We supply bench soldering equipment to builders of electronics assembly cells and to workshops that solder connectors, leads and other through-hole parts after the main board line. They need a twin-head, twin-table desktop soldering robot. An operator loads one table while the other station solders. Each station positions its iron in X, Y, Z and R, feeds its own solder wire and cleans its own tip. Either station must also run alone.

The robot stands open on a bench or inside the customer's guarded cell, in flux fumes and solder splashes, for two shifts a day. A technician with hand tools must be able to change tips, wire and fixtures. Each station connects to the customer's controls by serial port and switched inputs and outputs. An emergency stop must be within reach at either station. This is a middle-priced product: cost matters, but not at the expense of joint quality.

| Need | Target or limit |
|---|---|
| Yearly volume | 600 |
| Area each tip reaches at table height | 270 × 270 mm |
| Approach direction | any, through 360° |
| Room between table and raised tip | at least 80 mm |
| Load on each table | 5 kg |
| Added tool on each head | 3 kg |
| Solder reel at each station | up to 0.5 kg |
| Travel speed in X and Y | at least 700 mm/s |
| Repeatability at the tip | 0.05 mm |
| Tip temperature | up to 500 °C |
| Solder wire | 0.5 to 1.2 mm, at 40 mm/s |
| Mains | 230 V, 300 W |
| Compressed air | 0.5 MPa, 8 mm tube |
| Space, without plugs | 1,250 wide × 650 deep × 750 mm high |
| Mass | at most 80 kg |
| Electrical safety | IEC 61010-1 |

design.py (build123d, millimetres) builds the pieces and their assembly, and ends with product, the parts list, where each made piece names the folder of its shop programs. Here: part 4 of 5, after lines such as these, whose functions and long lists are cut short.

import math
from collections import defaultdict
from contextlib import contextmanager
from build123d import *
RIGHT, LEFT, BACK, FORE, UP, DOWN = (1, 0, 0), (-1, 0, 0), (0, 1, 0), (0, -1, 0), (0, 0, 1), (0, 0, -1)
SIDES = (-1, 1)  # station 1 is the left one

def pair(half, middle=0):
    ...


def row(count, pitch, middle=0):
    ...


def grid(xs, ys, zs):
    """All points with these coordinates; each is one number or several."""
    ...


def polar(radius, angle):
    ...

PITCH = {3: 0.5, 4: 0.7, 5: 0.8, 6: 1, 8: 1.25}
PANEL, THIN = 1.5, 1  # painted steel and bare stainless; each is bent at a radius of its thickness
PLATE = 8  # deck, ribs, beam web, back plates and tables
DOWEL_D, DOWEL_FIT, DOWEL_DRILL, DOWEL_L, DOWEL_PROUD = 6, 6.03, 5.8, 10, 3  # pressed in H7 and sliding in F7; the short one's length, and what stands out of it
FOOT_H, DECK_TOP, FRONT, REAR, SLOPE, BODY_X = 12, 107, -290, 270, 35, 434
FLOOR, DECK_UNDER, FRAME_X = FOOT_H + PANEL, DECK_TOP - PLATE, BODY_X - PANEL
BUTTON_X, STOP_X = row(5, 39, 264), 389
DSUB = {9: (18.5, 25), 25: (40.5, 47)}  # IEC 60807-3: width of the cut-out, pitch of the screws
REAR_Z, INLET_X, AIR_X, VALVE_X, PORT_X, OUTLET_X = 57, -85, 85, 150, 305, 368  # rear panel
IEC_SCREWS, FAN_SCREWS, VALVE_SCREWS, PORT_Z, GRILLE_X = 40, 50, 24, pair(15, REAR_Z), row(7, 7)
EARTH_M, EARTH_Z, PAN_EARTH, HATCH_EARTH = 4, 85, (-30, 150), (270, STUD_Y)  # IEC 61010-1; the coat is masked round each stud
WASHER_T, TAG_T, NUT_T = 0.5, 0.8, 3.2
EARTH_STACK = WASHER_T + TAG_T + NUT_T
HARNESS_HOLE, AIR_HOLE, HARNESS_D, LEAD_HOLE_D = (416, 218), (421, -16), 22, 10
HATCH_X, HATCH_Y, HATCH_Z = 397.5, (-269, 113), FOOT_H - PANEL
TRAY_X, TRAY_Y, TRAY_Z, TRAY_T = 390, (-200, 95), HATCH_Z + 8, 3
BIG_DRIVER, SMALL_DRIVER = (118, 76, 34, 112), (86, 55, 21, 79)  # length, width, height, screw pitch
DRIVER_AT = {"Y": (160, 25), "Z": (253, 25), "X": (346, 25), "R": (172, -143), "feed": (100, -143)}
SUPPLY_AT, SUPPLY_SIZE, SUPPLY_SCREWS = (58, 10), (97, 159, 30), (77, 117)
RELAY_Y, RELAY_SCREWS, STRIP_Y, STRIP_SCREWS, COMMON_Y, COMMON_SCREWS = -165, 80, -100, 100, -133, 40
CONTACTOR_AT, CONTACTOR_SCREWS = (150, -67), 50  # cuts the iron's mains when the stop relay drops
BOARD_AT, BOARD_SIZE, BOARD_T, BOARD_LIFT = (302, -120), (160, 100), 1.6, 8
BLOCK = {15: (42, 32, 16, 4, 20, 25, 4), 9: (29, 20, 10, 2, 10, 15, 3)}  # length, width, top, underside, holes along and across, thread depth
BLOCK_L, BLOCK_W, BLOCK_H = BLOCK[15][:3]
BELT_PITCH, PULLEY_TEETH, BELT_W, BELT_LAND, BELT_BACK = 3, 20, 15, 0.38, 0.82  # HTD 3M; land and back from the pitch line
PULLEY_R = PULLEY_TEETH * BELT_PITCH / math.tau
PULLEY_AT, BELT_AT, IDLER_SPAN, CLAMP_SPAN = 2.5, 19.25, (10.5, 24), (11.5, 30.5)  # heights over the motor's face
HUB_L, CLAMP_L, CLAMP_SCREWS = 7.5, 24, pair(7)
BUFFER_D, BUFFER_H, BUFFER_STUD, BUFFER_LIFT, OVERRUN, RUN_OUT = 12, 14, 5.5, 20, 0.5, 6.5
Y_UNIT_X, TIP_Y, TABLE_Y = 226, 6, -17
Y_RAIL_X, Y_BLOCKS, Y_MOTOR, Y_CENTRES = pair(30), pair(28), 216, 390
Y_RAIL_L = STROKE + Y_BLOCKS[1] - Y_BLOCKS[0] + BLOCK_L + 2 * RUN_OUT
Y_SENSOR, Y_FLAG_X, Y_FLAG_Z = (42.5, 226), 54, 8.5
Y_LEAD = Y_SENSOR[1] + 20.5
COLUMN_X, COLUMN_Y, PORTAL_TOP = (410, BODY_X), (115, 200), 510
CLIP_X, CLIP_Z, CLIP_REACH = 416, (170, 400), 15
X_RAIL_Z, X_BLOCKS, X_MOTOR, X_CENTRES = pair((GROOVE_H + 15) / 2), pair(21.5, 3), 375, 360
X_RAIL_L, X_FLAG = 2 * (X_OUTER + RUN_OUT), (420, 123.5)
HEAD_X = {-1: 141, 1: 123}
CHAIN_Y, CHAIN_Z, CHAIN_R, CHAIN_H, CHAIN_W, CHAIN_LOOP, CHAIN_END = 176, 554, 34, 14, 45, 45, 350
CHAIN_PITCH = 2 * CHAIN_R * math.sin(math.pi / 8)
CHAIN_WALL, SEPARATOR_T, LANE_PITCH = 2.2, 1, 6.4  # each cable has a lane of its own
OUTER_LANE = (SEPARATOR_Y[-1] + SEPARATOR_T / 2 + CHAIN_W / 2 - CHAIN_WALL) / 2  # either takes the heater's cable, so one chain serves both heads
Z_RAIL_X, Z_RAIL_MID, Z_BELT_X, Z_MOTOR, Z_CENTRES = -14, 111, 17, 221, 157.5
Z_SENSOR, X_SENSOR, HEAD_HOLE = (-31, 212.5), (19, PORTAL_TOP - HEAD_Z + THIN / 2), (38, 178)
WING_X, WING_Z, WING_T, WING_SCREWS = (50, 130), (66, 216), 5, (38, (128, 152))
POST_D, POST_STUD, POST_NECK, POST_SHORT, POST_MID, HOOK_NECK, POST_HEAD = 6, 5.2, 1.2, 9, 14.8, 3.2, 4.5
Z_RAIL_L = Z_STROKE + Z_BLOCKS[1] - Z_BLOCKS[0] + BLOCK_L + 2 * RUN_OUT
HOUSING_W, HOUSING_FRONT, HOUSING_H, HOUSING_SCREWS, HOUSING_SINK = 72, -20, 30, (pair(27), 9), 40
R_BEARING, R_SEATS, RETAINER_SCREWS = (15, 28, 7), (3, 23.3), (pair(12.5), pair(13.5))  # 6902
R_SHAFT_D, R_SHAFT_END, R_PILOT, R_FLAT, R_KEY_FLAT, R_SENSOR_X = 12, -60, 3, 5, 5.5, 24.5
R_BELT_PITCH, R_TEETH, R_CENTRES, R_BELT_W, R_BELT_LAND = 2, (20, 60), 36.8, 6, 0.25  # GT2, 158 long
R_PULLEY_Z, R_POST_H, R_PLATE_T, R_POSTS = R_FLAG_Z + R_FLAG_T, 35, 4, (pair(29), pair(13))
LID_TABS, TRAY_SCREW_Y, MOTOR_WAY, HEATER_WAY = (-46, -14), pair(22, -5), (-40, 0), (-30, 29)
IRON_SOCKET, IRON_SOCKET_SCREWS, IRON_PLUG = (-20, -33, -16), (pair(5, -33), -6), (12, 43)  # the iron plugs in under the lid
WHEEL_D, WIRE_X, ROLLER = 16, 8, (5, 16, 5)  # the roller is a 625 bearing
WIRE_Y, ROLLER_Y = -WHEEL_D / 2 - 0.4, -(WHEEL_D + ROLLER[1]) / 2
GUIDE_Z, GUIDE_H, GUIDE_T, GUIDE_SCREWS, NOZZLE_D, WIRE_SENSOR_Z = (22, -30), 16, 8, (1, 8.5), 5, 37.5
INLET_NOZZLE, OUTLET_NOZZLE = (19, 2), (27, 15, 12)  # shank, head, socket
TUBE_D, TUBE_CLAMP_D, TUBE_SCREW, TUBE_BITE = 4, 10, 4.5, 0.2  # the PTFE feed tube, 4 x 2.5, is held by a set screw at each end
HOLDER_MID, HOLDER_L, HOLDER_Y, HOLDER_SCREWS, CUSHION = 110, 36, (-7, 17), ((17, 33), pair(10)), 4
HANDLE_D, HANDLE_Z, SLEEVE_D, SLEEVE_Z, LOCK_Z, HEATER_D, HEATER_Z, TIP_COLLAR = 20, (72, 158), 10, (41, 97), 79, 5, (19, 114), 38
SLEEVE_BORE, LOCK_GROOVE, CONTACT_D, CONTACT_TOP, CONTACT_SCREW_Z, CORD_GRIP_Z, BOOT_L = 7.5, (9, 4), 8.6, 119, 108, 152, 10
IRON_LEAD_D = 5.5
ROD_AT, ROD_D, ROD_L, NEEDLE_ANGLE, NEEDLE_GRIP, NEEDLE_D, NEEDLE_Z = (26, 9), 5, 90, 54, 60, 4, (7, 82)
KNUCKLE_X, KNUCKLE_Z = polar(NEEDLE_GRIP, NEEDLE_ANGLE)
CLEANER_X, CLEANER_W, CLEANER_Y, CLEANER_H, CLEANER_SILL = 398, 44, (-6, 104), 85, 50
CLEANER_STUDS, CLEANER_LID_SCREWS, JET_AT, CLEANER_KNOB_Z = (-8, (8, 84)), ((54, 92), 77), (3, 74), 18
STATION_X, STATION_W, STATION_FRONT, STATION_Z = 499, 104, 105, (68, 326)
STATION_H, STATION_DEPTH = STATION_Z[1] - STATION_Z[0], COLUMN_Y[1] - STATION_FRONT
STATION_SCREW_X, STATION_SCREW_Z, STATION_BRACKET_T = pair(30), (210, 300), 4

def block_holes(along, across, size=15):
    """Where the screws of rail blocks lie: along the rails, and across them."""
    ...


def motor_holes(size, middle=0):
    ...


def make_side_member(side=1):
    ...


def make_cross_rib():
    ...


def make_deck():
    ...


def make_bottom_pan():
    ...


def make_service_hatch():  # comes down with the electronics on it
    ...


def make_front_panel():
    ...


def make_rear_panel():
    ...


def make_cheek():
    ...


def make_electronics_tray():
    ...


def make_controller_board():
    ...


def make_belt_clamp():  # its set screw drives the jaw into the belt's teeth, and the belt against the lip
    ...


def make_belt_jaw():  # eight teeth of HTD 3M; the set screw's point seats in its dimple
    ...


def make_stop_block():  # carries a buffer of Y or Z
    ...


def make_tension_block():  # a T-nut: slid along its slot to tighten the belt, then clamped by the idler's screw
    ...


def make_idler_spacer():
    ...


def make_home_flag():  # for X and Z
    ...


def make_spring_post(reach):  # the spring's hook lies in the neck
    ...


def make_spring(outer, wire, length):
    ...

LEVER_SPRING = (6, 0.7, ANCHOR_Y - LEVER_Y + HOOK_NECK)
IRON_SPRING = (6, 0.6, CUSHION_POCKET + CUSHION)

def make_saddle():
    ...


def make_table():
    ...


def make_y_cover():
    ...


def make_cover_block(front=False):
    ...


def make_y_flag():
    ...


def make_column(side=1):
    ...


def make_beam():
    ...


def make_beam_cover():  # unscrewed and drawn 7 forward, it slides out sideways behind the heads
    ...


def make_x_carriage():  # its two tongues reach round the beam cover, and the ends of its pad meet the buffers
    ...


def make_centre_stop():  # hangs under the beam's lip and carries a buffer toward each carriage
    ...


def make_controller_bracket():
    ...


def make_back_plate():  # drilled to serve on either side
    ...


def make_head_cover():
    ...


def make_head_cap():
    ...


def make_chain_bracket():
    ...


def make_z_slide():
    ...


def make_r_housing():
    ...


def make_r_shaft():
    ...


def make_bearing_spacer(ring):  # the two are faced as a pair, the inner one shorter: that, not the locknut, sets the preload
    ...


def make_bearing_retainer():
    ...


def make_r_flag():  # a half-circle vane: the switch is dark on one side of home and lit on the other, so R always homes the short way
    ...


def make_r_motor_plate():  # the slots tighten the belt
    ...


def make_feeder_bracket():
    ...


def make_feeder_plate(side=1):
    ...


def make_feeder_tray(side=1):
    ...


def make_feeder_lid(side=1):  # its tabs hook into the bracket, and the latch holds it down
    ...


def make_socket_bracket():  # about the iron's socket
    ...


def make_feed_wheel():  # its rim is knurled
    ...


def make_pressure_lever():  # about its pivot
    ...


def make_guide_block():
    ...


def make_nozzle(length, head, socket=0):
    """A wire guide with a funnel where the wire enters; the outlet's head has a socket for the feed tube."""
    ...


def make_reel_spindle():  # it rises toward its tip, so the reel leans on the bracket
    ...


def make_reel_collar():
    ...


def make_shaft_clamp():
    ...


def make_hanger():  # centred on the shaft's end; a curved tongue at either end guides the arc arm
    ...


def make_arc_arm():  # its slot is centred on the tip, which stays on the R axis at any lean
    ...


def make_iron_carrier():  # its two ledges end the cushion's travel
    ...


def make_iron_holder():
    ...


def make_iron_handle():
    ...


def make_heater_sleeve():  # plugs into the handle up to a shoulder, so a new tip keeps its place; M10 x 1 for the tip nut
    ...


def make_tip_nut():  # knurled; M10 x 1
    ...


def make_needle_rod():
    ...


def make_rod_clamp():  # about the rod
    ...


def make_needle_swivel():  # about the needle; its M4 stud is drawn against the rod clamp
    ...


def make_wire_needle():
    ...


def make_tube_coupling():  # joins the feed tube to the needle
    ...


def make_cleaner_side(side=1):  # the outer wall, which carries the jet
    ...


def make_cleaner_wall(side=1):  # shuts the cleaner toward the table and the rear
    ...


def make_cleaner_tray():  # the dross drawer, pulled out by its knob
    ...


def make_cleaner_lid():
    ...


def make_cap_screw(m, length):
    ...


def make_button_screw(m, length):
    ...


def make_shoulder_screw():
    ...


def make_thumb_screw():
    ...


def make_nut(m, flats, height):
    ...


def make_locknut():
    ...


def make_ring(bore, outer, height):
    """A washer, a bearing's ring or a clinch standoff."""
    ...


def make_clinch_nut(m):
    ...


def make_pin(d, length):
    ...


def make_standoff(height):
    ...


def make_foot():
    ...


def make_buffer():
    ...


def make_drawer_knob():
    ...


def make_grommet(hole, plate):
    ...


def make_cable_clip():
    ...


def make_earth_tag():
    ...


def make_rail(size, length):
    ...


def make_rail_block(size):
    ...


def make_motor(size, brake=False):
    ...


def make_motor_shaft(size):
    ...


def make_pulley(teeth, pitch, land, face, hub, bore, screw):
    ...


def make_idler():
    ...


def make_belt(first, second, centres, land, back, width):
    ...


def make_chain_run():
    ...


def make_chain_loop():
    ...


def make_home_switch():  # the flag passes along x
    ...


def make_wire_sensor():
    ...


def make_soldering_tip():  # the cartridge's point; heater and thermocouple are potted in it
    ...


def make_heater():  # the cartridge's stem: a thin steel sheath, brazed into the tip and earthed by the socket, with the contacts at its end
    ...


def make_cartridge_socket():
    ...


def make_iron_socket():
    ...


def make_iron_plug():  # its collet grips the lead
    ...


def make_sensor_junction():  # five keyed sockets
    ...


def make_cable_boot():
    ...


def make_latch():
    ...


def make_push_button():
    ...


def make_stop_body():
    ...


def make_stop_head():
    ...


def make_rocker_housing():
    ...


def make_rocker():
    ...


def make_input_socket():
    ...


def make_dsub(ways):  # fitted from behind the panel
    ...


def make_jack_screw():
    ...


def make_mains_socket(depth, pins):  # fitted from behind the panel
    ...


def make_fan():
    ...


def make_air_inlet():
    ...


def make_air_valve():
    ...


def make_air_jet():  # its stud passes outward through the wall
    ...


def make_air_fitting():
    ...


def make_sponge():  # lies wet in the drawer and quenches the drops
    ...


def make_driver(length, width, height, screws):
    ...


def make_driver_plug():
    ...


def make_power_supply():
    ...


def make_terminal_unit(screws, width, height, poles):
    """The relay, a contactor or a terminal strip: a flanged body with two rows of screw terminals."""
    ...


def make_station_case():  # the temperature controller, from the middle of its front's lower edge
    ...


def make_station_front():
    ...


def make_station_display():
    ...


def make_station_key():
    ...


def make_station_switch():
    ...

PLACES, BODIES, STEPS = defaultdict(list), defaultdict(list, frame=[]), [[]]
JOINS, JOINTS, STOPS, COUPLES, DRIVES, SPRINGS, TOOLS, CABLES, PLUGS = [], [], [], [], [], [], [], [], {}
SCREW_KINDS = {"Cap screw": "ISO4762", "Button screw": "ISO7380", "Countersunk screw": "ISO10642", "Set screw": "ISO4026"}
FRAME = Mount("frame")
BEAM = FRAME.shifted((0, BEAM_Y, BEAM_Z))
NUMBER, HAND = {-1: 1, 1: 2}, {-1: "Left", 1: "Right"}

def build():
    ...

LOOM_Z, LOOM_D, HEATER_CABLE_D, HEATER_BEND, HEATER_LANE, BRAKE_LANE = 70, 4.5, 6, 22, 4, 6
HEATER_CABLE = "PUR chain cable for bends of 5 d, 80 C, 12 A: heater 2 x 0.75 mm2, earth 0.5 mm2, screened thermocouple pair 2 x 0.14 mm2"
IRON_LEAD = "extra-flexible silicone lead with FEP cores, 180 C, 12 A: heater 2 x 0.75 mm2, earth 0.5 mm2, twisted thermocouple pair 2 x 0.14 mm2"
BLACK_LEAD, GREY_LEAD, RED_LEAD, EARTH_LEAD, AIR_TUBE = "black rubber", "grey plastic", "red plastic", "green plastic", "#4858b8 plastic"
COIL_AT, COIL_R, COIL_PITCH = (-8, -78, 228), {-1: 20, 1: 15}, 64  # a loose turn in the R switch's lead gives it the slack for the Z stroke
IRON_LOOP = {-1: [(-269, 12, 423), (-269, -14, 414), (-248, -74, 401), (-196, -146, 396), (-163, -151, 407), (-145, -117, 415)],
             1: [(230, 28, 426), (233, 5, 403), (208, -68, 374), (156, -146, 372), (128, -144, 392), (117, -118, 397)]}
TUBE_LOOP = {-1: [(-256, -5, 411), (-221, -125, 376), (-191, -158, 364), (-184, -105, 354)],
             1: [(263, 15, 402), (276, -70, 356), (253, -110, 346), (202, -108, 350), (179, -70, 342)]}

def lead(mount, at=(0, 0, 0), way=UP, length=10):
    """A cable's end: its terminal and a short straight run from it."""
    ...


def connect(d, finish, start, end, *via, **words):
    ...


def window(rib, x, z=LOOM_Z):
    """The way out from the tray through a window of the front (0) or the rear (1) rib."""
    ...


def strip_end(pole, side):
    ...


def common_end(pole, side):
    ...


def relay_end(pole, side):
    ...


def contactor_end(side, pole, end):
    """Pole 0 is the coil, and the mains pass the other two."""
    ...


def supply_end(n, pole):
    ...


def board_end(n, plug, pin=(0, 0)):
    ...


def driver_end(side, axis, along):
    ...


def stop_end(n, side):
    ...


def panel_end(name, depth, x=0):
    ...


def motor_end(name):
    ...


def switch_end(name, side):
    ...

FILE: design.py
def junction_end(n, socket):
    return lead(PLUGS[f"junction {n}"], (row(5, 5.5)[socket], 0, 5), UP, 12)


def earth_end(name, k=0):
    return lead(PLUGS[name], (13, 0, -PANEL - k * EARTH_STACK - WASHER_T - TAG_T), (1, 0, -0.6))


def wire_base(side):
    n, half = NUMBER[side], FRAME.shifted(hand=side)
    for k, colour in enumerate(("Red", "Green")):
        ways = [[half.spot(45, -135, z + 8), half.spot(70, -192, z), half.spot(280 - 20 * k, -192, z), *window(0, side * (345 - 40 * k), z)] for z in (54 + 6 * k, 68 + 6 * k)]
        if colour == "Red":
            connect(5, BLACK_LEAD, strip_end(4 + side * 3, -1), panel_end(f"Red {n}", 25, -5), *ways[0])
            connect(5, BLACK_LEAD, supply_end(n, 1), panel_end(f"Red {n}", 25, 5), *ways[1])
        else:  # the iron's mains pass the contactor first
            connect(5, BLACK_LEAD, strip_end(4 + side * 4, 1), contactor_end(side, 2, 1))
            connect(5, BLACK_LEAD, contactor_end(side, 2, -1), panel_end(f"Green {n}", 25, -5), *ways[0][2:])
            connect(2, RED_LEAD, relay_end(n - 1, -1), contactor_end(side, 0, -1))
            connect(2, BLACK_LEAD, supply_end(n, 3), contactor_end(side, 0, 1))
    connect(5, BLACK_LEAD, panel_end(f"Green {n}", 25, 5), panel_end(f"outlet {n}", 26), *window(0, side * 320, 76)[::-1], *window(1, side * 325, 76))
    connect(3, EARTH_LEAD, strip_end(4, 1), panel_end(f"outlet {n}", 26, 9 * side), *window(1, side * 335, 76), half.spot(352, 190, 68))
    connect(4, RED_LEAD, supply_end(n, 5), relay_end(n - 1, 1))
    for colour, pole, x in zip((RED_LEAD, BLACK_LEAD), (6, 4), pair(1.25)):
        connect(2, colour, supply_end(n, pole), board_end(n, "power", (x, 0)))
    for s, colour in zip(SIDES, (RED_LEAD, BLACK_LEAD)):
        connect(2, GREY_LEAD, relay_end(n + 1, s), board_end(n, "stop", (1.25 * (s - 1), 0)))
        connect(2, colour, board_end(n, "common", (0, 1.25 * s)), common_end(1 + s, 1))
    connect(2, RED_LEAD, relay_end(n - 1, -1), board_end(n, "stop", (2.5, 0)))
    connect(2.5, GREY_LEAD, relay_end(6, side), lead(PLUGS[f"strip {n}"], (BUTTON_X[0] - 3.5, 0, -30), DOWN, 5), half.spot(120, -185, 80), *window(0, side * 175, 66))
    for axis in DRIVER_AT:
        connect(2, RED_LEAD, relay_end(n - 1, -1), driver_end(side, axis, 2.5))
        connect(2, BLACK_LEAD, supply_end(n, 3), driver_end(side, axis, -2.5))
        connect(3, GREY_LEAD, board_end(n, axis), driver_end(side, axis, -20))
    for k, x in enumerate(BUTTON_X):
        connect(2.5, GREY_LEAD, board_end(n, "buttons"), lead(PLUGS[f"strip {n}"], (x + 3.5, 0, -30), DOWN, 5), *window(0, side * (x + 18 * (k == 2)), 60))
    connect(4, GREY_LEAD, board_end(n, "pendant"), panel_end(f"pendant {n}", 12), *window(0, side * 160, 47))
    connect(4, GREY_LEAD, board_end(n, "inputs"), panel_end(f"inputs {n}", 12), *window(0, side * 372, 42))
    connect(5, GREY_LEAD, board_end(n, "outputs"), panel_end(f"outputs {n}", 12), *window(1, side * 295))
    connect(3, GREY_LEAD, board_end(n, "serial"), panel_end(f"serial {n}", 12), *window(1, side * 305))
    for colour, x in zip((RED_LEAD, BLACK_LEAD), pair(1.25)):
        connect(2, colour, board_end(n, "valve", (0, x)), panel_end(f"valve {n}", 53.5, -x), *window(1, side * 175 + x))
    connect(LOOM_D, BLACK_LEAD, driver_end(side, "Y", 20), motor_end(f"Y{n}"), *window(1, side * 215))
    hole = (side * Y_UNIT_X + Y_SENSOR[0], Y_LEAD)
    connect(2.5, GREY_LEAD, board_end(n, "Y home"), lead(PLUGS[f"Y{n} home"], (3, 5, 6), RIGHT, 6), *window(1, side * 284),
            FRAME.spot(hole[0], 175, LOOM_Z), FRAME.spot(hole[0], hole[1] - 14, LOOM_Z + 8), FRAME.spot(*hole, DECK_UNDER - 2), FRAME.spot(*hole, DECK_TOP - 2))
    valve, jet = PLUGS[f"valve {n}"], half.shifted((CLEANER_X + CLEANER_W / 2, JET_AT[0], DECK_TOP + JET_AT[1]))
    connect(4, AIR_TUBE, lead(FRAME, (AIR_X, REAR - 24, REAR_Z), FORE), lead(valve, (side * 20, 0, -12.5), (side, 0, 0), 5),
            *([FRAME.spot(*p) for p in ((40, 200, REAR_Z), (-70, 195, 40), (-112, 222, 45))] if side < 0 else [FRAME.spot(100, 224, REAR_Z)]))
    connect(4, AIR_TUBE, lead(valve, (-side * 20, 0, -12.5), (-side, 0, 0)), lead(jet, (14, 0, 0), RIGHT, 6), half.spot(250, 256, REAR_Z), half.spot(285, 215, REAR_Z),
            *window(1, side * 315, 62)[::-1], half.spot(409, 0, LOOM_Z), half.spot(*AIR_HOLE, DECK_UNDER - PLATE), half.spot(*AIR_HOLE, DECK_TOP + 2), half.spot(455, -5, 150))
    unit = FRAME.shifted((side * STATION_X, COLUMN_Y[1] + 14, STATION_Z[0]))
    on_deck = [(335, 305, 85), (335, 272, 112), (345, 225, 111), (375, 190, 111), (400, 202, 113), (414, 204, 113), (432, 204, 113), (445, 222, 113)] if side < 0 else [(410, 315, 70)]
    connect(6, BLACK_LEAD, lead(PLUGS[f"outlet {n}"], (0, 0, 2)), lead(unit, (0, 0, 50), BACK), *[half.spot(*p) for p in on_deck], half.spot(475, 262, 112))


def in_bundle(lane):
    """Six cables lie round the brake's."""
    return (0, 0) if lane == BRAKE_LANE else polar(5.3 if lane == HEATER_LANE else 5.2, 60 * lane)


def climb(side, lane, of_clips=CLIP_Z):
    """One cable's way up the back of a column."""
    x, y = in_bundle(lane)
    clips = [(z + dz, 0) for z in of_clips for dz in pair(7)]
    bracket = [(z, 8) for z in STATION_SCREW_Z if z > of_clips[0]]  # it stands off over the bracket's screws
    return [FRAME.spot(side * (CLIP_X + CLIP_REACH + x), COLUMN_Y[1] + 10.5 + y + off, z) for z, off in sorted(clips + bracket)]


def through_chain(side, lane):
    """One cable's way over the X motor and through the chain to the back of the head."""
    half, y = FRAME.shifted(hand=side), -OUTER_LANE if lane == BRAKE_LANE else [*row(4, LANE_PITCH), OUTER_LANE][lane]
    packed = 0.7 * y  # the cables fan out toward their lanes
    loop = half.shifted((HEAD_X[side] - CHAIN_LOOP, CHAIN_Y + y, CHAIN_Z), f"head {NUMBER[side]}")
    bend = [loop.spot(x, 0, z) for x, z in (polar(CHAIN_R - 1, a) for a in range(270, 89, -45))]
    return [half.spot(414, 216 + packed, 486), half.spot(396, 215 + packed, 509), half.spot(376, 186 + y, 518), half.spot(CHAIN_END + 6, CHAIN_Y + y, CHAIN_Z - CHAIN_R),
            half.spot(CHAIN_END, CHAIN_Y + y, CHAIN_Z - CHAIN_R), loop.spot(3, 0, 1 - CHAIN_R), *bend,
            *[loop.spot(x, 0, CHAIN_R) for x in (CHAIN_PITCH, 3 * CHAIN_PITCH, 3 * CHAIN_PITCH + 7)]]


def wire_head(side):
    n, half = NUMBER[side], FRAME.shifted(hand=side)
    head, carrier, box, iron = (PLUGS[f"{name} {n}"] for name in ("head", "slide", "feeder", "iron"))
    outer, (hole_x, hole_z) = head.shifted(hand=side), HEAD_HOLE

    def from_base(lane):
        x, y = (a + b for a, b in zip(HARNESS_HOLE, in_bundle(lane)))
        return [*window(1, side * (345 + 6 * lane)), half.spot(x - 14, y - 10, LOOM_Z), half.spot(x, y, DECK_UNDER - PLATE - 4), half.spot(x, y, DECK_UNDER),
                half.spot(x, y, DECK_TOP + 4), *climb(side, lane)]

    def to_head(lane):
        return [*from_base(lane), *through_chain(side, lane), outer.spot(56 + 4 * lane, 58, hole_z + 3)]

    def into_head(dx, dz):
        return [head.spot(hole_x + dx, y, hole_z + dz) for y in (PLATE + 4, -4)]

    across = [head.spot(-10, 38, hole_z + 4)] if side < 0 else []
    connect(LOOM_D, BLACK_LEAD, driver_end(side, "X", 20), motor_end(f"X{n}"), *from_base(5))
    connect(LOOM_D, BLACK_LEAD, driver_end(side, "Z", 20), motor_end(f"Z{n}"), *to_head(0), outer.spot(36, 46, hole_z + 2))
    connect(LOOM_D, BLACK_LEAD, driver_end(side, "R", 20), motor_end(f"R{n}"), *to_head(1), *across, *into_head(2.4, -1.5),
            head.spot(41, -55, 208), head.spot(41, -95, 172), carrier.spot(40, 16, 106))
    connect(LOOM_D, BLACK_LEAD, driver_end(side, "feed", 20), motor_end(f"feed{n}"), *to_head(3), box.spot(MOTOR_WAY[0], 66, 16), box.spot(MOTOR_WAY[0], 44, MOTOR_WAY[1]))
    connect(2.5, BLACK_LEAD, board_end(n, "brake"), lead(PLUGS[f"Z{n}"], (0, 0, -10), FORE, 3), *to_head(BRAKE_LANE), outer.spot(44, 56, hole_z + 6),
            head.spot(Z_BELT_X + 10, 57, hole_z + 12.5))
    over = [head.spot(34, -34, 192), head.spot(4, -42, 230)]
    connect(LOOM_D, GREY_LEAD, board_end(n, "head"), junction_end(n, 2), *to_head(2), *across, *into_head(-2.4, -1.5), *over)
    connect(2.5, GREY_LEAD, switch_end(f"X{n}", side), junction_end(n, 3), head.spot(side * 36, 22, 125), head.spot(36, 28, 160), *into_head(-1.4, 3), *over)
    connect(2.5, GREY_LEAD, switch_end(f"Z{n}", 1), junction_end(n, 0), head.spot(-41, -22, Z_SENSOR[1] + 16))
    coil = [head.shifted(COIL_AT).spot(*polar(COIL_R[side], 180 + a), -COIL_PITCH * a / 360) for a in range(0, 451, 45)]
    connect(2.5, GREY_LEAD, junction_end(n, 1), switch_end(f"R{n}", -1), *coil, carrier.spot(27, -19, 75), carrier.spot(27, -20, 48))
    connect(2.5, GREY_LEAD, lead(box, (8, 12, WIRE_SENSOR_Z), BACK, 4), junction_end(n, 4), outer.spot(135, 8, 155), outer.spot(124, 20, 160), outer.spot(70, 30, 168),
            *across, *into_head(1.4, 3), *over)
    unit, socket = FRAME.shifted((side * STATION_X, COLUMN_Y[1] + 14, STATION_Z[0])), PLUGS[f"iron socket {n}"]
    bend = [box.spot(IRON_SOCKET[0], IRON_SOCKET[1] + HEATER_BEND + y, HEATER_WAY[1] - HEATER_BEND + z) for y, z in (polar(HEATER_BEND, a) for a in (90, 120, 150))]
    connect(HEATER_CABLE_D, BLACK_LEAD, lead(unit, (0, 0, 95), BACK, 5), lead(socket, (0, 0, -18), DOWN, 5), half.spot(491, 238, 174), half.spot(470, 240, 200),
            half.spot(436, 228, 330), *climb(side, HEATER_LANE, CLIP_Z[1:]), *through_chain(side, HEATER_LANE), outer.spot(80, 62, 170), box.spot(HEATER_WAY[0], 62, HEATER_WAY[1] + 3),
            *[box.spot(HEATER_WAY[0], y, HEATER_WAY[1]) for y in (42, 30)], *bend, name=HEATER_CABLE)
    hanging = [((head if k < 3 else carrier).body, Vector(p)) for k, p in enumerate(IRON_LOOP[side])]
    connect(IRON_LEAD_D, BLACK_LEAD, lead(socket, (0, 0, IRON_PLUG[1]), UP, 2), lead(iron, (0, 0, CONTACT_TOP), UP, 40) + [iron.spot(0, 0, HANDLE_Z[1] + BOOT_L + 2)],
            *hanging, name=IRON_LEAD)
    hanging = [((head if k < 2 else carrier).body, Vector(p)) for k, p in enumerate(TUBE_LOOP[side])]
    aim = Vector(KNUCKLE_X, 0, KNUCKLE_Z).normalized()
    connect(TUBE_D, "white plastic", lead(box, (WIRE_X, WIRE_Y, GUIDE_Z[1] - 8), DOWN, 12) + [box.spot(WIRE_X, WIRE_Y, GUIDE_Z[1] - 30)],
            lead(iron, aim * NEEDLE_Z[1], aim) + [iron.spot(*aim * (NEEDLE_Z[1] + 20))], *hanging)


def wire():
    connect(6, BLACK_LEAD, strip_end(3, 1), panel_end("inlet", 48), *window(1, -60))
    connect(3, EARTH_LEAD, panel_end("inlet", 48, 9), earth_end("earth"), FRAME.spot(INLET_X - 30, 215, 72), FRAME.spot(INLET_X - 42, 245, 82))
    connect(3, EARTH_LEAD, strip_end(4, 1), earth_end("earth", 1), *window(1, -100), FRAME.spot(INLET_X - 32, 235, 86))
    for colour, pole, x in ((RED_LEAD, 0, 20), (BLACK_LEAD, 2, 17)):
        connect(2, colour, common_end(pole, -1), lead(PLUGS["fan"], (x, 27, -16.5), DOWN), *window(1, 50 - x))
    connect(3, EARTH_LEAD, strip_end(4, -1), earth_end("front earth"), FRAME.spot(45, -135, LOOM_Z), *window(0, 50, 55))
    connect(3, EARTH_LEAD, strip_end(4, -1), earth_end("hatch earth"), FRAME.spot(210, -170, LOOM_Z), *window(0, 215, 42))
    connect(3, EARTH_LEAD, strip_end(4, 1), earth_end("pan earth"), FRAME.spot(PAN_EARTH[0], 75, LOOM_Z), *window(1, PAN_EARTH[0], 58))
    connect(3, EARTH_LEAD, strip_end(4, 1), lead(PLUGS["frame earth"], (13, 0, WASHER_T + TAG_T), (1, 0, 0.6)), FRAME.spot(28, 78, LOOM_Z))
    left, right = (window(0, side * 362, 62) for side in SIDES)  # the stop circuit, a core for each channel
    connect(3, RED_LEAD, relay_end(5, 1), stop_end(1, -1), FRAME.spot(-320, -185, 82), *left)
    connect(3, RED_LEAD, stop_end(1, 1), stop_end(2, 1), *[FRAME.spot(x, -232, 78) for x in pair(345)])
    connect(3, RED_LEAD, relay_end(5, -1), stop_end(2, -1), FRAME.spot(320, -185, 82), *right)
    connect(2, RED_LEAD, relay_end(4, -1), common_end(0, -1))
    connect(2, BLACK_LEAD, relay_end(4, 1), common_end(2, -1))
    for side in SIDES:
        connect(3, EARTH_LEAD, strip_end(4, -1), supply_end(NUMBER[side], 2))
        wire_base(side)
        wire_head(side)


# ======== Parts list

ALU, PROFILE, ALU_SHEET, STEEL_SHEET = "aluminium 6061-T6", "aluminium 6063-T6", "aluminium 5052-H32", "steel DC01"
INOX, INOX_BAR = "stainless steel 304", "stainless steel 303"
WHITE, ANODISED, BRIGHT, BLACK = "#f1f0ee paint", "aluminium", "stainless steel", "black plastic"


def made(material, finish, *names, **words):
    return {name: {"folder": name.lower().replace(" ", "_"), "material": material, "finish": finish, **words} for name in names}


def bought(name, material, finish, grams, *threads, **words):
    return {"bought": name, "material": material, "finish": finish, "grams": grams, **({"threads": sum(threads, [])} if threads else {}), **words}


def thread(d, points, length, way=DOWN, pitch=None, male=False):
    return [{"male": male, "d": d, "pitch": pitch or PITCH[d], "from": p, "to": Vector(p) + Vector(way) * length} for p in points]


def stud(d, start, end, pitch=None, male=True):
    return thread(d, [(0, 0, start)], end - start, UP, pitch, male)

def parts_list():
    guide, small_guide = "profile rail and carriage miniature 15, standard, cut to length, 4.61 kN", "profile rail and carriage miniature 9, standard, 36 long, 1.86 kN"
    big, small = "NEMA stepper motor 23, 56 x 56, D shaft 8, 1.2 N m, 3 A", "NEMA stepper motor 17, 42 x 40, D shaft 5, 0.42 N m, 1.5 A"
    idler, chain = "idler pulley HTD 3M, 20 teeth, 15 mm belt, two ball bearings, bore 5", "cable chain 10 x 40, bend radius 34, with end links and five rows of separators"
    stop, rocker = "emergency stop button 22 mm, low 30 mm head, twist release, 2 NC", "lit rocker switch 30 x 20, 2-pole, 10 A, 230 V"
    station = "soldering temperature controller 230 V, 150 W output, 50 to 500 C, with thermostat and thermal fuse"
    braked = big + ", with a spring-applied brake 1 N m, 24 V 9 W"
    cartridge = "soldering cartridge 24 V 150 W: copper tip plated with iron and chromium and tinned, heater and thermocouple potted in it, earthed sheath"
    connector = "keyed push-pull connector, M12 panel socket and cable plug, 5 ways, 9 A, contacts for 0.75 mm2, collet for a 5.5 mm cable"
    drivers = {"Large": ("stepper driver 24 V, 4.2 A", 260), "Small": ("stepper driver 24 V, 2.2 A", 100)}
    return {
        **made(PROFILE, WHITE, "Beam"),
        **made(PROFILE, ANODISED, "Left side member", "Right side member", "Saddle", "X carriage", "Belt jaw"),
        **made(ALU, WHITE, "Deck", "Left column", "Right column"),
        **made(ALU, ANODISED, "Cross rib", "Table", "Cover block", "Belt clamp", "Tension block", "Idler spacer", "Back plate", "Z slide", "R housing",
               "Bearing spacer", "Left feeder plate", "Right feeder plate", "Guide block", "Pressure lever", "Shaft clamp", "Hanger", "Arc arm",
               "Iron carrier", "Iron holder", "Iron handle", "Front cover block", "Stop block", "Centre stop", "Inner bearing spacer"),
        **made(ALU, "black anodised aluminium", "Rod clamp", "R flag"),
        **made(ALU_SHEET, WHITE, "Cheek", "Feeder bracket", "Head cover", "Head cap"),
        **made(ALU_SHEET, ANODISED, "Electronics tray", "R motor plate"),
        **made(ALU_SHEET, "black paint", "Controller bracket"),
        **made(STEEL_SHEET, WHITE, "Bottom pan", "Service hatch", "Front panel", "Rear panel", "Y cover", "Beam cover", "Chain bracket"),
        **made(INOX, BRIGHT, "Home flag", "Table flag", "Socket bracket", "Bearing retainer", "Left feeder tray", "Right feeder tray", "Left feeder lid",
               "Right feeder lid", "Left cleaner side", "Right cleaner side", "Left cleaner wall", "Right cleaner wall", "Cleaner tray", "Cleaner lid", "Wire needle"),
        **made(INOX_BAR, BRIGHT, "Inlet nozzle", "Outlet nozzle", "Reel spindle", "Reel collar", "Needle rod", "Tube coupling"),
        **made(INOX_BAR, BRIGHT, "Short spring post", "Middle spring post", threads=stud(4, -POST_STUD, -POST_NECK)),
        **made(INOX_BAR, BRIGHT, "Needle swivel", threads=stud(4, 11, 19)),
        **made(INOX_BAR, BRIGHT, "Heater sleeve", threads=stud(SLEEVE_D, SLEEVE_Z[0], SLEEVE_Z[0] + 9, 1)),
        **made(INOX_BAR, BRIGHT, "Tip nut", threads=stud(SLEEVE_D, TIP_COLLAR + 2, SLEEVE_Z[0] + 8, 1, False)),
        **made("steel C45", "ground steel", "R shaft", threads=stud(R_BEARING[0], HOUSING_H, HOUSING_H + 8, 1)),
        **made("stainless steel 420", BRIGHT, "Feed wheel"),
        **made("spring steel", "steel", "Lever spring", "Cushion spring"),
        **made("FR4", "green plastic", "Controller board"),
        **{f"Rail {length:g}": bought(guide, "bearing steel", "ground steel", round(1.06 * length)) for length in (X_RAIL_L, Y_RAIL_L, Z_RAIL_L)},
        "Rail block": bought(guide, "bearing steel", "ground steel", 59, thread(3, grid(*block_holes([0], [0]), BLOCK_H), 4)),
        "Cushion rail": bought(small_guide, "bearing steel", "ground steel", 14),
        "Cushion block": bought(small_guide, "bearing steel", "ground steel", 16, thread(3, grid(*block_holes([0], [0], 9), BLOCK[9][2]), 3)),
        "Motor 57": bought(big, "laminated steel", "black paint", 670),
        "Motor 57 shaft": bought(big, "steel", "ground steel", 28),
        "Brake motor 57": bought(braked, "laminated steel", "black paint", 1000),
        "Brake motor 57 shaft": bought(braked, "steel", "ground steel", 28),
        "Motor 42": bought(small, "laminated steel", "black paint", 270, thread(3, grid(motor_holes(42), motor_holes(42), 0), 4.5)),
        "Motor 42 shaft": bought(small, "steel", "ground steel", 9),
        **{name: bought(f"timing pulley {size}", "aluminium 6061", ANODISED, grams, thread(m, [(hub / 2, 0, HUB_L / 2)], (hub - bore) / 2, LEFT))
           for name, size, grams, m, hub, bore in (("Drive pulley", "HTD 3M, 20 teeth, 15 mm belt, bore 8", 14, 4, 16, 8),
                                                   ("R motor pulley", "GT2, 20 teeth, 6 mm belt, hub 14, bore 5", 6, 3, 14, 5),
                                                   ("R pulley", "GT2, 60 teeth, 6 mm belt, bore 12", 32, 4, 25, R_SHAFT_D))},
        "Idler": bought(idler, "aluminium 6061", ANODISED, 12),
        "Idler sleeve": bought(idler, "bearing steel", "steel", 4),
        **{f"{axis} belt": bought(f"timing belt HTD 3M, 15 wide, endless, {2 * centres + PULLEY_TEETH * BELT_PITCH:g} long", "rubber", "black rubber",
                                  round(centres / 12), flexible=True) for axis, centres in zip("XYZ", (X_CENTRES, Y_CENTRES, Z_CENTRES))},
        "R belt": bought("timing belt GT2, 6 wide, endless, 158 long", "rubber", "black rubber", 1.2, flexible=True),
        "Chain run": bought(chain, "PA6", BLACK, 80),
        "Chain loop": bought(chain, "PA6", BLACK, 75),
        "Buffer": bought("polyurethane buffer 12 x 14, 90 Shore A, bonded to a steel plate with M4 stud", "polyurethane", BLACK, 3, stud(4, -BUFFER_STUD, 0)),
        "Drawer knob": bought("knob 10 with M4 stud", "bakelite", BLACK, 1.5, stud(4, -5, 0)),
        "Foot": bought("rubber foot 32 x 12 with M8 stud", "rubber", "black rubber", 22, stud(8, 0, 12)),
        "Grommet": bought("rubber grommet for a 22 mm hole in 8 mm plate", "rubber", "black rubber", 3),
        "Lead grommet": bought("rubber grommet for a 10 mm hole in 8 mm plate", "rubber", "black rubber", 1),
        "Small grommet": bought("rubber grommet for a 12 mm hole in 5 mm plate", "rubber", "black rubber", 1),
        "Cable clip": bought("nylon P-clip 17 mm, M4", "PA6", BLACK, 2),
        "Cable boot": bought("silicone strain relief for a 5.5 mm cable", "silicone", "black rubber", 1),
        "Sponge": bought("heat-proof tip cleaning sponge 104 x 35 x 8", "foam", "#2a2420 plastic", 2),
        "Latch": bought("miniature toggle latch with keeper, 37 long", INOX, "chrome", 8),
        "Home switch": bought("slotted optical switch 5 to 24 V, 5 mm slot, moulded lead with keyed plug", "PBT", BLACK, 3),
        "Wire sensor": bought("optical wire run-out sensor 5 to 24 V, moulded lead with keyed plug", "PBT", "grey plastic", 4),
        "Sensor junction": bought("sensor junction block, four keyed 3-way sockets to one of 6 ways", "PBT", BLACK, 6),
        "Soldering tip": bought(cartridge, "copper", "nickel", 8),
        "Heater": bought(cartridge, INOX, BRIGHT, 7),
        "Cartridge socket": bought("socket for a soldering cartridge, spring contacts for heater, thermocouple and earth, 8 A", "ceramic", "white plastic", 3),
        "Iron socket": bought(connector, "brass", "nickel", 9, stud(IRON_PLUG[0], -12, 0, 1)),
        "Iron plug": bought(connector, "brass", "nickel", 18),
        "Iron socket nut": bought("panel nut M12 x 1", "brass", "nickel", 1.2, stud(IRON_PLUG[0], 0, 2.5, 1, False)),
        "Gap screw": bought("self-locking socket screw M3 x 20 with nylon patch", "steel", "blackened steel", 1.4, stud(3, -20, 0)),
        "Push button": bought("stainless panel push button 16 mm, momentary, 2 NO, 3 A", INOX, BRIGHT, 16, stud(16, -14, 0, 1)),
        "Button nut": bought("panel nut M16 x 1", "brass", "nickel", 3, stud(16, 0, 3, 1, False)),
        "Emergency stop body": bought(stop, "PA6", "grey plastic", 30, stud(22, -14, 0, 1.5)),
        "Emergency stop head": bought(stop, "PA6", "#d0203c plastic", 9),
        "Emergency stop nut": bought("panel nut M22 x 1.5", "PA6", BLACK, 4, stud(22, 0, 5, 1.5, False)),
        "Rocker housing": bought(rocker, "PA6", BLACK, 9),
        "Green rocker": bought(rocker, "PC", "#1c9c48 plastic", 3),
        "Red rocker": bought(rocker, "PC", "#e02428 plastic", 3),
        "Input socket": bought("snap-in keyed socket, 10 ways", "PA6", "#e6dcd0 plastic", 4),
        **{f"D-sub {ways}": bought(f"D-sub socket, {ways} ways", "steel", "#4c4c78 plastic", ways, thread(3, grid(pair(pitch / 2), 0, -PANEL), 4))
           for ways, (_, pitch) in DSUB.items()},
        "Jack screw": bought("D-sub jack screw M3", "brass", "nickel", 1, stud(3, -6, 0)),
        "Mains inlet": bought("IEC C14 mains inlet with filter and 4 A fuse, 250 V", "PA6", BLACK, 55, thread(3, grid(pair(IEC_SCREWS / 2), 0, -PANEL), 4)),
        "Mains outlet": bought("IEC C13 mains outlet, 250 V 10 A", "PA6", BLACK, 14, thread(3, grid(pair(IEC_SCREWS / 2), 0, -PANEL), 4)),
        "Earth tag": bought("earth ring terminal M4", "copper", "tin", 1),
        "Lock washer M4": bought("toothed lock washer M4, DIN 6798 A", "spring steel", "zinc steel", 0.12),
        "Fan": bought("fan 60 x 15, 24 V 2 W", "PBT", BLACK, 40, thread(4, grid(pair(FAN_SCREWS / 2), pair(FAN_SCREWS / 2), 0), 15)),
        "Air inlet": bought("bulkhead push-in Y union, 8 mm air tube to two of 4 mm", "brass", "nickel", 35, stud(16, -14, 0, 1)),
        "Air valve": bought("2/2 solenoid air valve 24 V 3 W with throttle, 4 mm push-in ports", "aluminium", ANODISED, 90, thread(3, grid(0, pair(VALVE_SCREWS / 2), 0), 6)),
        "Air jet": bought("air jet M5 with a bendable 3 mm tube", "brass", "nickel", 3, stud(5, 0, 6)),
        "Air fitting": bought("push-in fitting, M5 female to 4 mm tube", "brass", "nickel", 7, stud(5, 0, 5, male=False)),
        **{f"{kind} driver": bought(name, "aluminium", "black paint", grams) for kind, (name, grams) in drivers.items()},
        **{f"{kind} driver plug": bought(name, "PA6", "green plastic", 15) for kind, (name, _) in drivers.items()},
        "Power supply": bought("switch-mode mains supply in a metal case, 230 V to 24 V 6.5 A, 150 W", "aluminium", ANODISED, 480,
                               thread(3, grid(pair(SUPPLY_SCREWS[0] / 2), pair(SUPPLY_SCREWS[1] / 2), 0), 3, UP)),
        "Stop relay": bought("safety relay 24 V, two channels, monitored reset, 4 redundant force-guided NO paths 10 A", "PBT", BLACK, 190),
        "Terminal strip": bought("barrier terminal strip, 9 ways, 250 V 15 A", "PA6", "grey plastic", 60),
        "Low-voltage strip": bought("barrier terminal strip, 3 ways, 15 A", "PA6", "grey plastic", 20),
        "Heater contactor": bought("contactor with 24 V 2 W coil, 2 NO, 250 V 16 A, screw terminals", "PBT", BLACK, 100),
        "Temperature controller case": bought(station, "steel", WHITE, 2350,
                                              thread(4, grid(STATION_SCREW_X, STATION_DEPTH, [z - STATION_Z[0] for z in STATION_SCREW_Z]), 8, FORE)),
        "Temperature controller front": bought(station, "aluminium", "#141218 paint", 110),
        "Temperature controller display": bought(station, "PC", "#401018 plastic", 5),
        "Temperature controller switch": bought(station, "PC", "#e02428 plastic", 4),
        "Temperature controller key": bought(station, "PC", "#1c9c48 plastic", 1),
        "Locknut": bought("self-locking shaft nut M15 x 1", "steel", "blackened steel", 9, stud(R_BEARING[0], 0, 7, 1, False)),
        "Shoulder screw": bought("shoulder screw 5 x 6, M4, 12.9", "alloy steel 12.9", "blackened steel", 3.4, stud(4, -8, -2)),
        "Thumb screw": bought("high knurled thumb screw M3 x 10", "brass", "nickel", 5, stud(3, -10, 0)),
        "Pivot shim": bought("shim ring 5 x 10 x 0.5, steel, DIN 988", "steel", "steel", 0.23),
        **{name: bought(f"hexagon standoff M3 x {height}, male and female", "brass", "brass", round(height / 5), stud(3, -6, 0), stud(3, height - 7, height, male=False))
           for name, height in (("Motor standoff", R_POST_H), ("Board standoff", BOARD_LIFT))},
        **{name: {"bought": size} for name, size in {
            "R bearing inner ring": "BEARING 6902", "R bearing outer ring": "BEARING 6902", "Roller inner ring": "BEARING 625", "Roller outer ring": "BEARING 625",
            "Dowel": "ISO2338 6x16", "Short dowel": "ISO2338 6x10", "Nut M3": "ISO4032 M3", "Nut M4": "ISO4032 M4", "Cleaner stud": "STUD M4x16",
            "Clinch nut M3": "CLINCH M3", "Clinch nut M4": "CLINCH M4", "Clinch stud": "STUD M3x12", "Earth stud": "STUD M4x12", "Tray standoff": "STANDOFF M4x8"}.items()},
        **{name: {"bought": name.replace(kind, standard)} for name in PLACES for kind, standard in SCREW_KINDS.items() if name.startswith(kind)},
    }


def pose(x, y, z, r, feed, seconds):
    values = {"X": x, "Y": y, "Z": z, "R": r}
    return {"move": {**{f"{axis}{n}": both[n - 1] for axis, both in values.items() for n in (1, 2)}, "feed1 motor": -feed, "feed2 motor": feed}, "seconds": seconds}


def copies(piece, part):
    return [place * part for place in PLACES[piece]]


if __name__ == "__main__":
    build()
    wire()
    assembly = Compound(children=[
        *copies("Left side member", make_side_member(-1)),  # Left side member
        *copies("Cross rib", make_cross_rib()),  # Cross rib
        *copies("Right side member", make_side_member(1)),  # Right side member
        *copies("Deck", make_deck()),  # Deck
        *copies("Dowel", make_pin(6, 16)),  # Dowel
        *copies("Short dowel", make_pin(DOWEL_D, DOWEL_L)),  # Short dowel
        *copies("Grommet", make_grommet(HARNESS_D, PLATE)),  # Grommet
        *copies("Lead grommet", make_grommet(LEAD_HOLE_D, PLATE)),  # Lead grommet
        *copies("Earth tag", make_earth_tag()),  # Earth tag
        *copies("Rail 411", make_rail(15, Y_RAIL_L)),  # Rail 411
        *copies("Rail block", make_rail_block(15)),  # Rail block
        *copies("Buffer", make_buffer()),  # Buffer
        *copies("Stop block", make_stop_block()),  # Stop block
        *copies("Centre stop", make_centre_stop()),  # Centre stop
        *copies("Motor 57", make_motor(57)),  # Motor 57
        *copies("Motor 57 shaft", make_motor_shaft(57)),  # Motor 57 shaft
        *copies("Brake motor 57", make_motor(57, brake=True)),  # Brake motor 57
        *copies("Brake motor 57 shaft", make_motor_shaft(57)),  # Brake motor 57 shaft
        *copies("Drive pulley", make_pulley(PULLEY_TEETH, BELT_PITCH, BELT_LAND, BELT_W + 1.5, 16, 8, 4)),  # Drive pulley
        *copies("Tension block", make_tension_block()),  # Tension block
        *copies("Idler spacer", make_idler_spacer()),  # Idler spacer
        *copies("Idler sleeve", make_ring(5, 8.5, IDLER_SPAN[1] - IDLER_SPAN[0])),  # Idler sleeve
        *copies("Idler", make_idler()),  # Idler
        *copies("Y belt", make_belt(PULLEY_R, PULLEY_R, Y_CENTRES, BELT_LAND, BELT_BACK, BELT_W)),  # Y belt
        *copies("Belt clamp", make_belt_clamp()),  # Belt clamp
        *copies("Belt jaw", make_belt_jaw()),  # Belt jaw
        *copies("Home switch", make_home_switch()),  # Home switch
        *copies("Sensor junction", make_sensor_junction()),  # Sensor junction
        *copies("Saddle", make_saddle()),  # Saddle
        *copies("Table flag", make_y_flag()),  # Table flag
        *copies("Cover block", make_cover_block()),  # Cover block
        *copies("Front cover block", make_cover_block(front=True)),  # Front cover block
        *copies("Y cover", make_y_cover()),  # Y cover
        *copies("Table", make_table()),  # Table
        *copies("Beam", make_beam()),  # Beam
        *copies("Rail 806", make_rail(15, X_RAIL_L)),  # Rail 806
        *copies("X carriage", make_x_carriage()),  # X carriage
        *copies("X belt", make_belt(PULLEY_R, PULLEY_R, X_CENTRES, BELT_LAND, BELT_BACK, BELT_W)),  # X belt
        *copies("Left column", make_column(-1)),  # Left column
        *copies("Right column", make_column(1)),  # Right column
        *copies("Beam cover", make_beam_cover()),  # Beam cover
        *copies("Home flag", make_home_flag()),  # Home flag
        *copies("Cable clip", make_cable_clip()),  # Cable clip
        *copies("Back plate", make_back_plate()),  # Back plate
        *copies("Rail 199", make_rail(15, Z_RAIL_L)),  # Rail 199
        *copies("Z belt", make_belt(PULLEY_R, PULLEY_R, Z_CENTRES, BELT_LAND, BELT_BACK, BELT_W)),  # Z belt
        *copies("Chain bracket", make_chain_bracket()),  # Chain bracket
        *copies("Clinch nut M3", make_clinch_nut(3)),  # Clinch nut M3
        *copies("Z slide", make_z_slide()),  # Z slide
        *copies("Short spring post", make_spring_post(POST_SHORT)),  # Short spring post
        *copies("R housing", make_r_housing()),  # R housing
        *copies("R bearing inner ring", make_ring(R_BEARING[0], 19.2, R_BEARING[2])),  # R bearing inner ring
        *copies("R bearing outer ring", make_ring(19.7, *R_BEARING[1:])),  # R bearing outer ring
        *copies("Bearing spacer", make_bearing_spacer("outer")),  # Bearing spacer
        *copies("Inner bearing spacer", make_bearing_spacer("inner")),  # Inner bearing spacer
        *copies("Bearing retainer", make_bearing_retainer()),  # Bearing retainer
        *copies("R shaft", make_r_shaft()),  # R shaft
        *copies("Locknut", make_locknut()),  # Locknut
        *copies("R flag", make_r_flag()),  # R flag
        *copies("R pulley", make_pulley(R_TEETH[1], R_BELT_PITCH, R_BELT_LAND, R_BELT_W + 1, 25, R_SHAFT_D, 4)),  # R pulley
        *copies("Motor standoff", make_standoff(R_POST_H)),  # Motor standoff
        *copies("Motor 42", make_motor(42)),  # Motor 42
        *copies("Motor 42 shaft", make_motor_shaft(42)),  # Motor 42 shaft
        *copies("R motor pulley", make_pulley(R_TEETH[0], R_BELT_PITCH, R_BELT_LAND, R_BELT_W + 1, 14, 5, 3)),  # R motor pulley
        *copies("R motor plate", make_r_motor_plate()),  # R motor plate
        *copies("R belt", make_belt(*(teeth * R_BELT_PITCH / math.tau for teeth in R_TEETH), R_CENTRES, R_BELT_LAND, 0.4, R_BELT_W)),  # R belt
        *copies("Chain run", make_chain_run()),  # Chain run
        *copies("Chain loop", make_chain_loop()),  # Chain loop
        *copies("Head cover", make_head_cover()),  # Head cover
        *copies("Head cap", make_head_cap()),  # Head cap
        *copies("Left feeder plate", make_feeder_plate(-1)),  # Left feeder plate
        *copies("Feed wheel", make_feed_wheel()),  # Feed wheel
        *copies("Pivot shim", make_ring(5, 10, 0.5)),  # Pivot shim
        *copies("Pressure lever", make_pressure_lever()),  # Pressure lever
        *copies("Gap screw", make_cap_screw(3, 20)),  # Gap screw
        *copies("Shoulder screw", make_shoulder_screw()),  # Shoulder screw
        *copies("Roller inner ring", make_ring(ROLLER[0], 8.5, ROLLER[2])),  # Roller inner ring
        *copies("Roller outer ring", make_ring(9.1, *ROLLER[1:])),  # Roller outer ring
        *copies("Guide block", make_guide_block()),  # Guide block
        *copies("Inlet nozzle", make_nozzle(*INLET_NOZZLE)),  # Inlet nozzle
        *copies("Outlet nozzle", make_nozzle(*OUTLET_NOZZLE)),  # Outlet nozzle
        *copies("Wire sensor", make_wire_sensor()),  # Wire sensor
        *copies("Middle spring post", make_spring_post(POST_MID)),  # Middle spring post
        *copies("Lever spring", make_spring(*LEVER_SPRING)),  # Lever spring
        *copies("Feeder bracket", make_feeder_bracket()),  # Feeder bracket
        *copies("Small grommet", make_grommet(12, WING_T)),  # Small grommet
        *copies("Left feeder tray", make_feeder_tray(-1)),  # Left feeder tray
        *copies("Left feeder lid", make_feeder_lid(-1)),  # Left feeder lid
        *copies("Latch", make_latch()),  # Latch
        *copies("Socket bracket", make_socket_bracket()),  # Socket bracket
        *copies("Iron socket", make_iron_socket()),  # Iron socket
        *copies("Iron socket nut", make_nut(IRON_PLUG[0], 14, 2.5)),  # Iron socket nut
        *copies("Iron plug", make_iron_plug()),  # Iron plug
        *copies("Reel spindle", make_reel_spindle()),  # Reel spindle
        *copies("Reel collar", make_reel_collar()),  # Reel collar
        *copies("Iron holder", make_iron_holder()),  # Iron holder
        *copies("Cushion rail", make_rail(9, HOLDER_L)),  # Cushion rail
        *copies("Cushion block", make_rail_block(9)),  # Cushion block
        *copies("Cushion spring", make_spring(*IRON_SPRING)),  # Cushion spring
        *copies("Iron carrier", make_iron_carrier()),  # Iron carrier
        *copies("Heater sleeve", make_heater_sleeve()),  # Heater sleeve
        *copies("Heater", make_heater()),  # Heater
        *copies("Soldering tip", make_soldering_tip()),  # Soldering tip
        *copies("Cartridge socket", make_cartridge_socket()),  # Cartridge socket
        *copies("Tip nut", make_tip_nut()),  # Tip nut
        *copies("Iron handle", make_iron_handle()),  # Iron handle
        *copies("Cable boot", make_cable_boot()),  # Cable boot
        *copies("Thumb screw", make_thumb_screw()),  # Thumb screw
        *copies("Needle rod", make_needle_rod()),  # Needle rod
        *copies("Rod clamp", make_rod_clamp()),  # Rod clamp
        *copies("Needle swivel", make_needle_swivel()),  # Needle swivel
        *copies("Nut M4", make_nut(4, 7, NUT_T)),  # Nut M4
        *copies("Wire needle", make_wire_needle()),  # Wire needle
        *copies("Tube coupling", make_tube_coupling()),  # Tube coupling
        *copies("Arc arm", make_arc_arm()),  # Arc arm
        *copies("Hanger", make_hanger()),  # Hanger
        *copies("Shaft clamp", make_shaft_clamp()),  # Shaft clamp
        *copies("Right feeder plate", make_feeder_plate(1)),  # Right feeder plate
        *copies("Right feeder tray", make_feeder_tray(1)),  # Right feeder tray
        *copies("Right feeder lid", make_feeder_lid(1)),  # Right feeder lid
        *copies("Front panel", make_front_panel()),  # Front panel
        *copies("Clinch stud", make_pin(3, 12)),  # Clinch stud
        *copies("Clinch nut M4", make_clinch_nut(4)),  # Clinch nut M4
        *copies("Earth stud", make_pin(EARTH_M, 12)),  # Earth stud
        *copies("Nut M3", make_nut(3, 5.5, 2.4)),  # Nut M3
        *copies("Push button", make_push_button()),  # Push button
        *copies("Button nut", make_nut(16, 19, 3)),  # Button nut
        *copies("Emergency stop body", make_stop_body()),  # Emergency stop body
        *copies("Emergency stop head", make_stop_head()),  # Emergency stop head
        *copies("Emergency stop nut", make_nut(22, 26, 5)),  # Emergency stop nut
        *copies("Rocker housing", make_rocker_housing()),  # Rocker housing
        *copies("Green rocker", make_rocker()),  # Green rocker
        *copies("Red rocker", make_rocker()),  # Red rocker
        *copies("Input socket", make_input_socket()),  # Input socket
        *copies("D-sub 9", make_dsub(9)),  # D-sub 9
        *copies("Jack screw", make_jack_screw()),  # Jack screw
        *copies("Rear panel", make_rear_panel()),  # Rear panel
        *copies("Mains inlet", make_mains_socket(48, pins=True)),  # Mains inlet
        *copies("Mains outlet", make_mains_socket(26, pins=False)),  # Mains outlet
        *copies("Fan", make_fan()),  # Fan
        *copies("Air inlet", make_air_inlet()),  # Air inlet
        *copies("Air valve", make_air_valve()),  # Air valve
        *copies("D-sub 25", make_dsub(25)),  # D-sub 25
        *copies("Bottom pan", make_bottom_pan()),  # Bottom pan
        *copies("Service hatch", make_service_hatch()),  # Service hatch
        *copies("Tray standoff", make_ring(4, 7.1, TRAY_Z - HATCH_Z)),  # Tray standoff
        *copies("Electronics tray", make_electronics_tray()),  # Electronics tray
        *copies("Stop relay", make_terminal_unit(RELAY_SCREWS, 34, 40, 7)),  # Stop relay
        *copies("Terminal strip", make_terminal_unit(STRIP_SCREWS, 22, 16, 9)),  # Terminal strip
        *copies("Low-voltage strip", make_terminal_unit(COMMON_SCREWS, 22, 16, 3)),  # Low-voltage strip
        *copies("Heater contactor", make_terminal_unit(CONTACTOR_SCREWS, 34, 32, 3)),  # Heater contactor
        *copies("Power supply", make_power_supply()),  # Power supply
        *copies("Large driver", make_driver(*BIG_DRIVER)),  # Large driver
        *copies("Large driver plug", make_driver_plug()),  # Large driver plug
        *copies("Small driver", make_driver(*SMALL_DRIVER)),  # Small driver
        *copies("Small driver plug", make_driver_plug()),  # Small driver plug
        *copies("Board standoff", make_standoff(BOARD_LIFT)),  # Board standoff
        *copies("Controller board", make_controller_board()),  # Controller board
        *copies("Foot", make_foot()),  # Foot
        *copies("Cheek", make_cheek()),  # Cheek
        *copies("Left cleaner side", make_cleaner_side(-1)),  # Left cleaner side
        *copies("Right cleaner side", make_cleaner_side(1)),  # Right cleaner side
        *copies("Left cleaner wall", make_cleaner_wall(-1)),  # Left cleaner wall
        *copies("Right cleaner wall", make_cleaner_wall(1)),  # Right cleaner wall
        *copies("Cleaner stud", make_pin(4, 16)),  # Cleaner stud
        *copies("Drawer knob", make_drawer_knob()),  # Drawer knob
        *copies("Cleaner tray", make_cleaner_tray()),  # Cleaner tray
        *copies("Sponge", make_sponge()),  # Sponge
        *copies("Air jet", make_air_jet()),  # Air jet
        *copies("Air fitting", make_air_fitting()),  # Air fitting
        *copies("Cleaner lid", make_cleaner_lid()),  # Cleaner lid
        *copies("Controller bracket", make_controller_bracket()),  # Controller bracket
        *copies("Temperature controller case", make_station_case()),  # Temperature controller case
        *copies("Temperature controller front", make_station_front()),  # Temperature controller front
        *copies("Temperature controller display", make_station_display()),  # Temperature controller display
        *copies("Temperature controller switch", make_station_switch()),  # Temperature controller switch
        *copies("Temperature controller key", make_station_key()),  # Temperature controller key
        *copies("Lock washer M4", make_ring(4.3, 8, WASHER_T)),  # Lock washer M4
        *copies("Button screw M3x5", make_button_screw(3, 5)),  # Button screw M3x5
        *copies("Button screw M3x6", make_button_screw(3, 6)),  # Button screw M3x6
        *copies("Button screw M3x8", make_button_screw(3, 8)),  # Button screw M3x8
        *copies("Button screw M4x6", make_button_screw(4, 6)),  # Button screw M4x6
        *copies("Button screw M4x8", make_button_screw(4, 8)),  # Button screw M4x8
        *copies("Button screw M4x12", make_button_screw(4, 12)),  # Button screw M4x12
        *copies("Cap screw M3x8", make_cap_screw(3, 8)),  # Cap screw M3x8
        *copies("Cap screw M3x10", make_cap_screw(3, 10)),  # Cap screw M3x10
        *copies("Cap screw M3x12", make_cap_screw(3, 12)),  # Cap screw M3x12
        *copies("Cap screw M3x16", make_cap_screw(3, 16)),  # Cap screw M3x16
        *copies("Cap screw M3x20", make_cap_screw(3, 20)),  # Cap screw M3x20
        *copies("Cap screw M3x30", make_cap_screw(3, 30)),  # Cap screw M3x30
        *copies("Cap screw M4x6", make_cap_screw(4, 6)),  # Cap screw M4x6
        *copies("Cap screw M4x10", make_cap_screw(4, 10)),  # Cap screw M4x10
        *copies("Cap screw M4x12", make_cap_screw(4, 12)),  # Cap screw M4x12
        *copies("Cap screw M4x16", make_cap_screw(4, 16)),  # Cap screw M4x16
        *copies("Cap screw M4x25", make_cap_screw(4, 25)),  # Cap screw M4x25
        *copies("Cap screw M5x10", make_cap_screw(5, 10)),  # Cap screw M5x10
        *copies("Cap screw M5x12", make_cap_screw(5, 12)),  # Cap screw M5x12
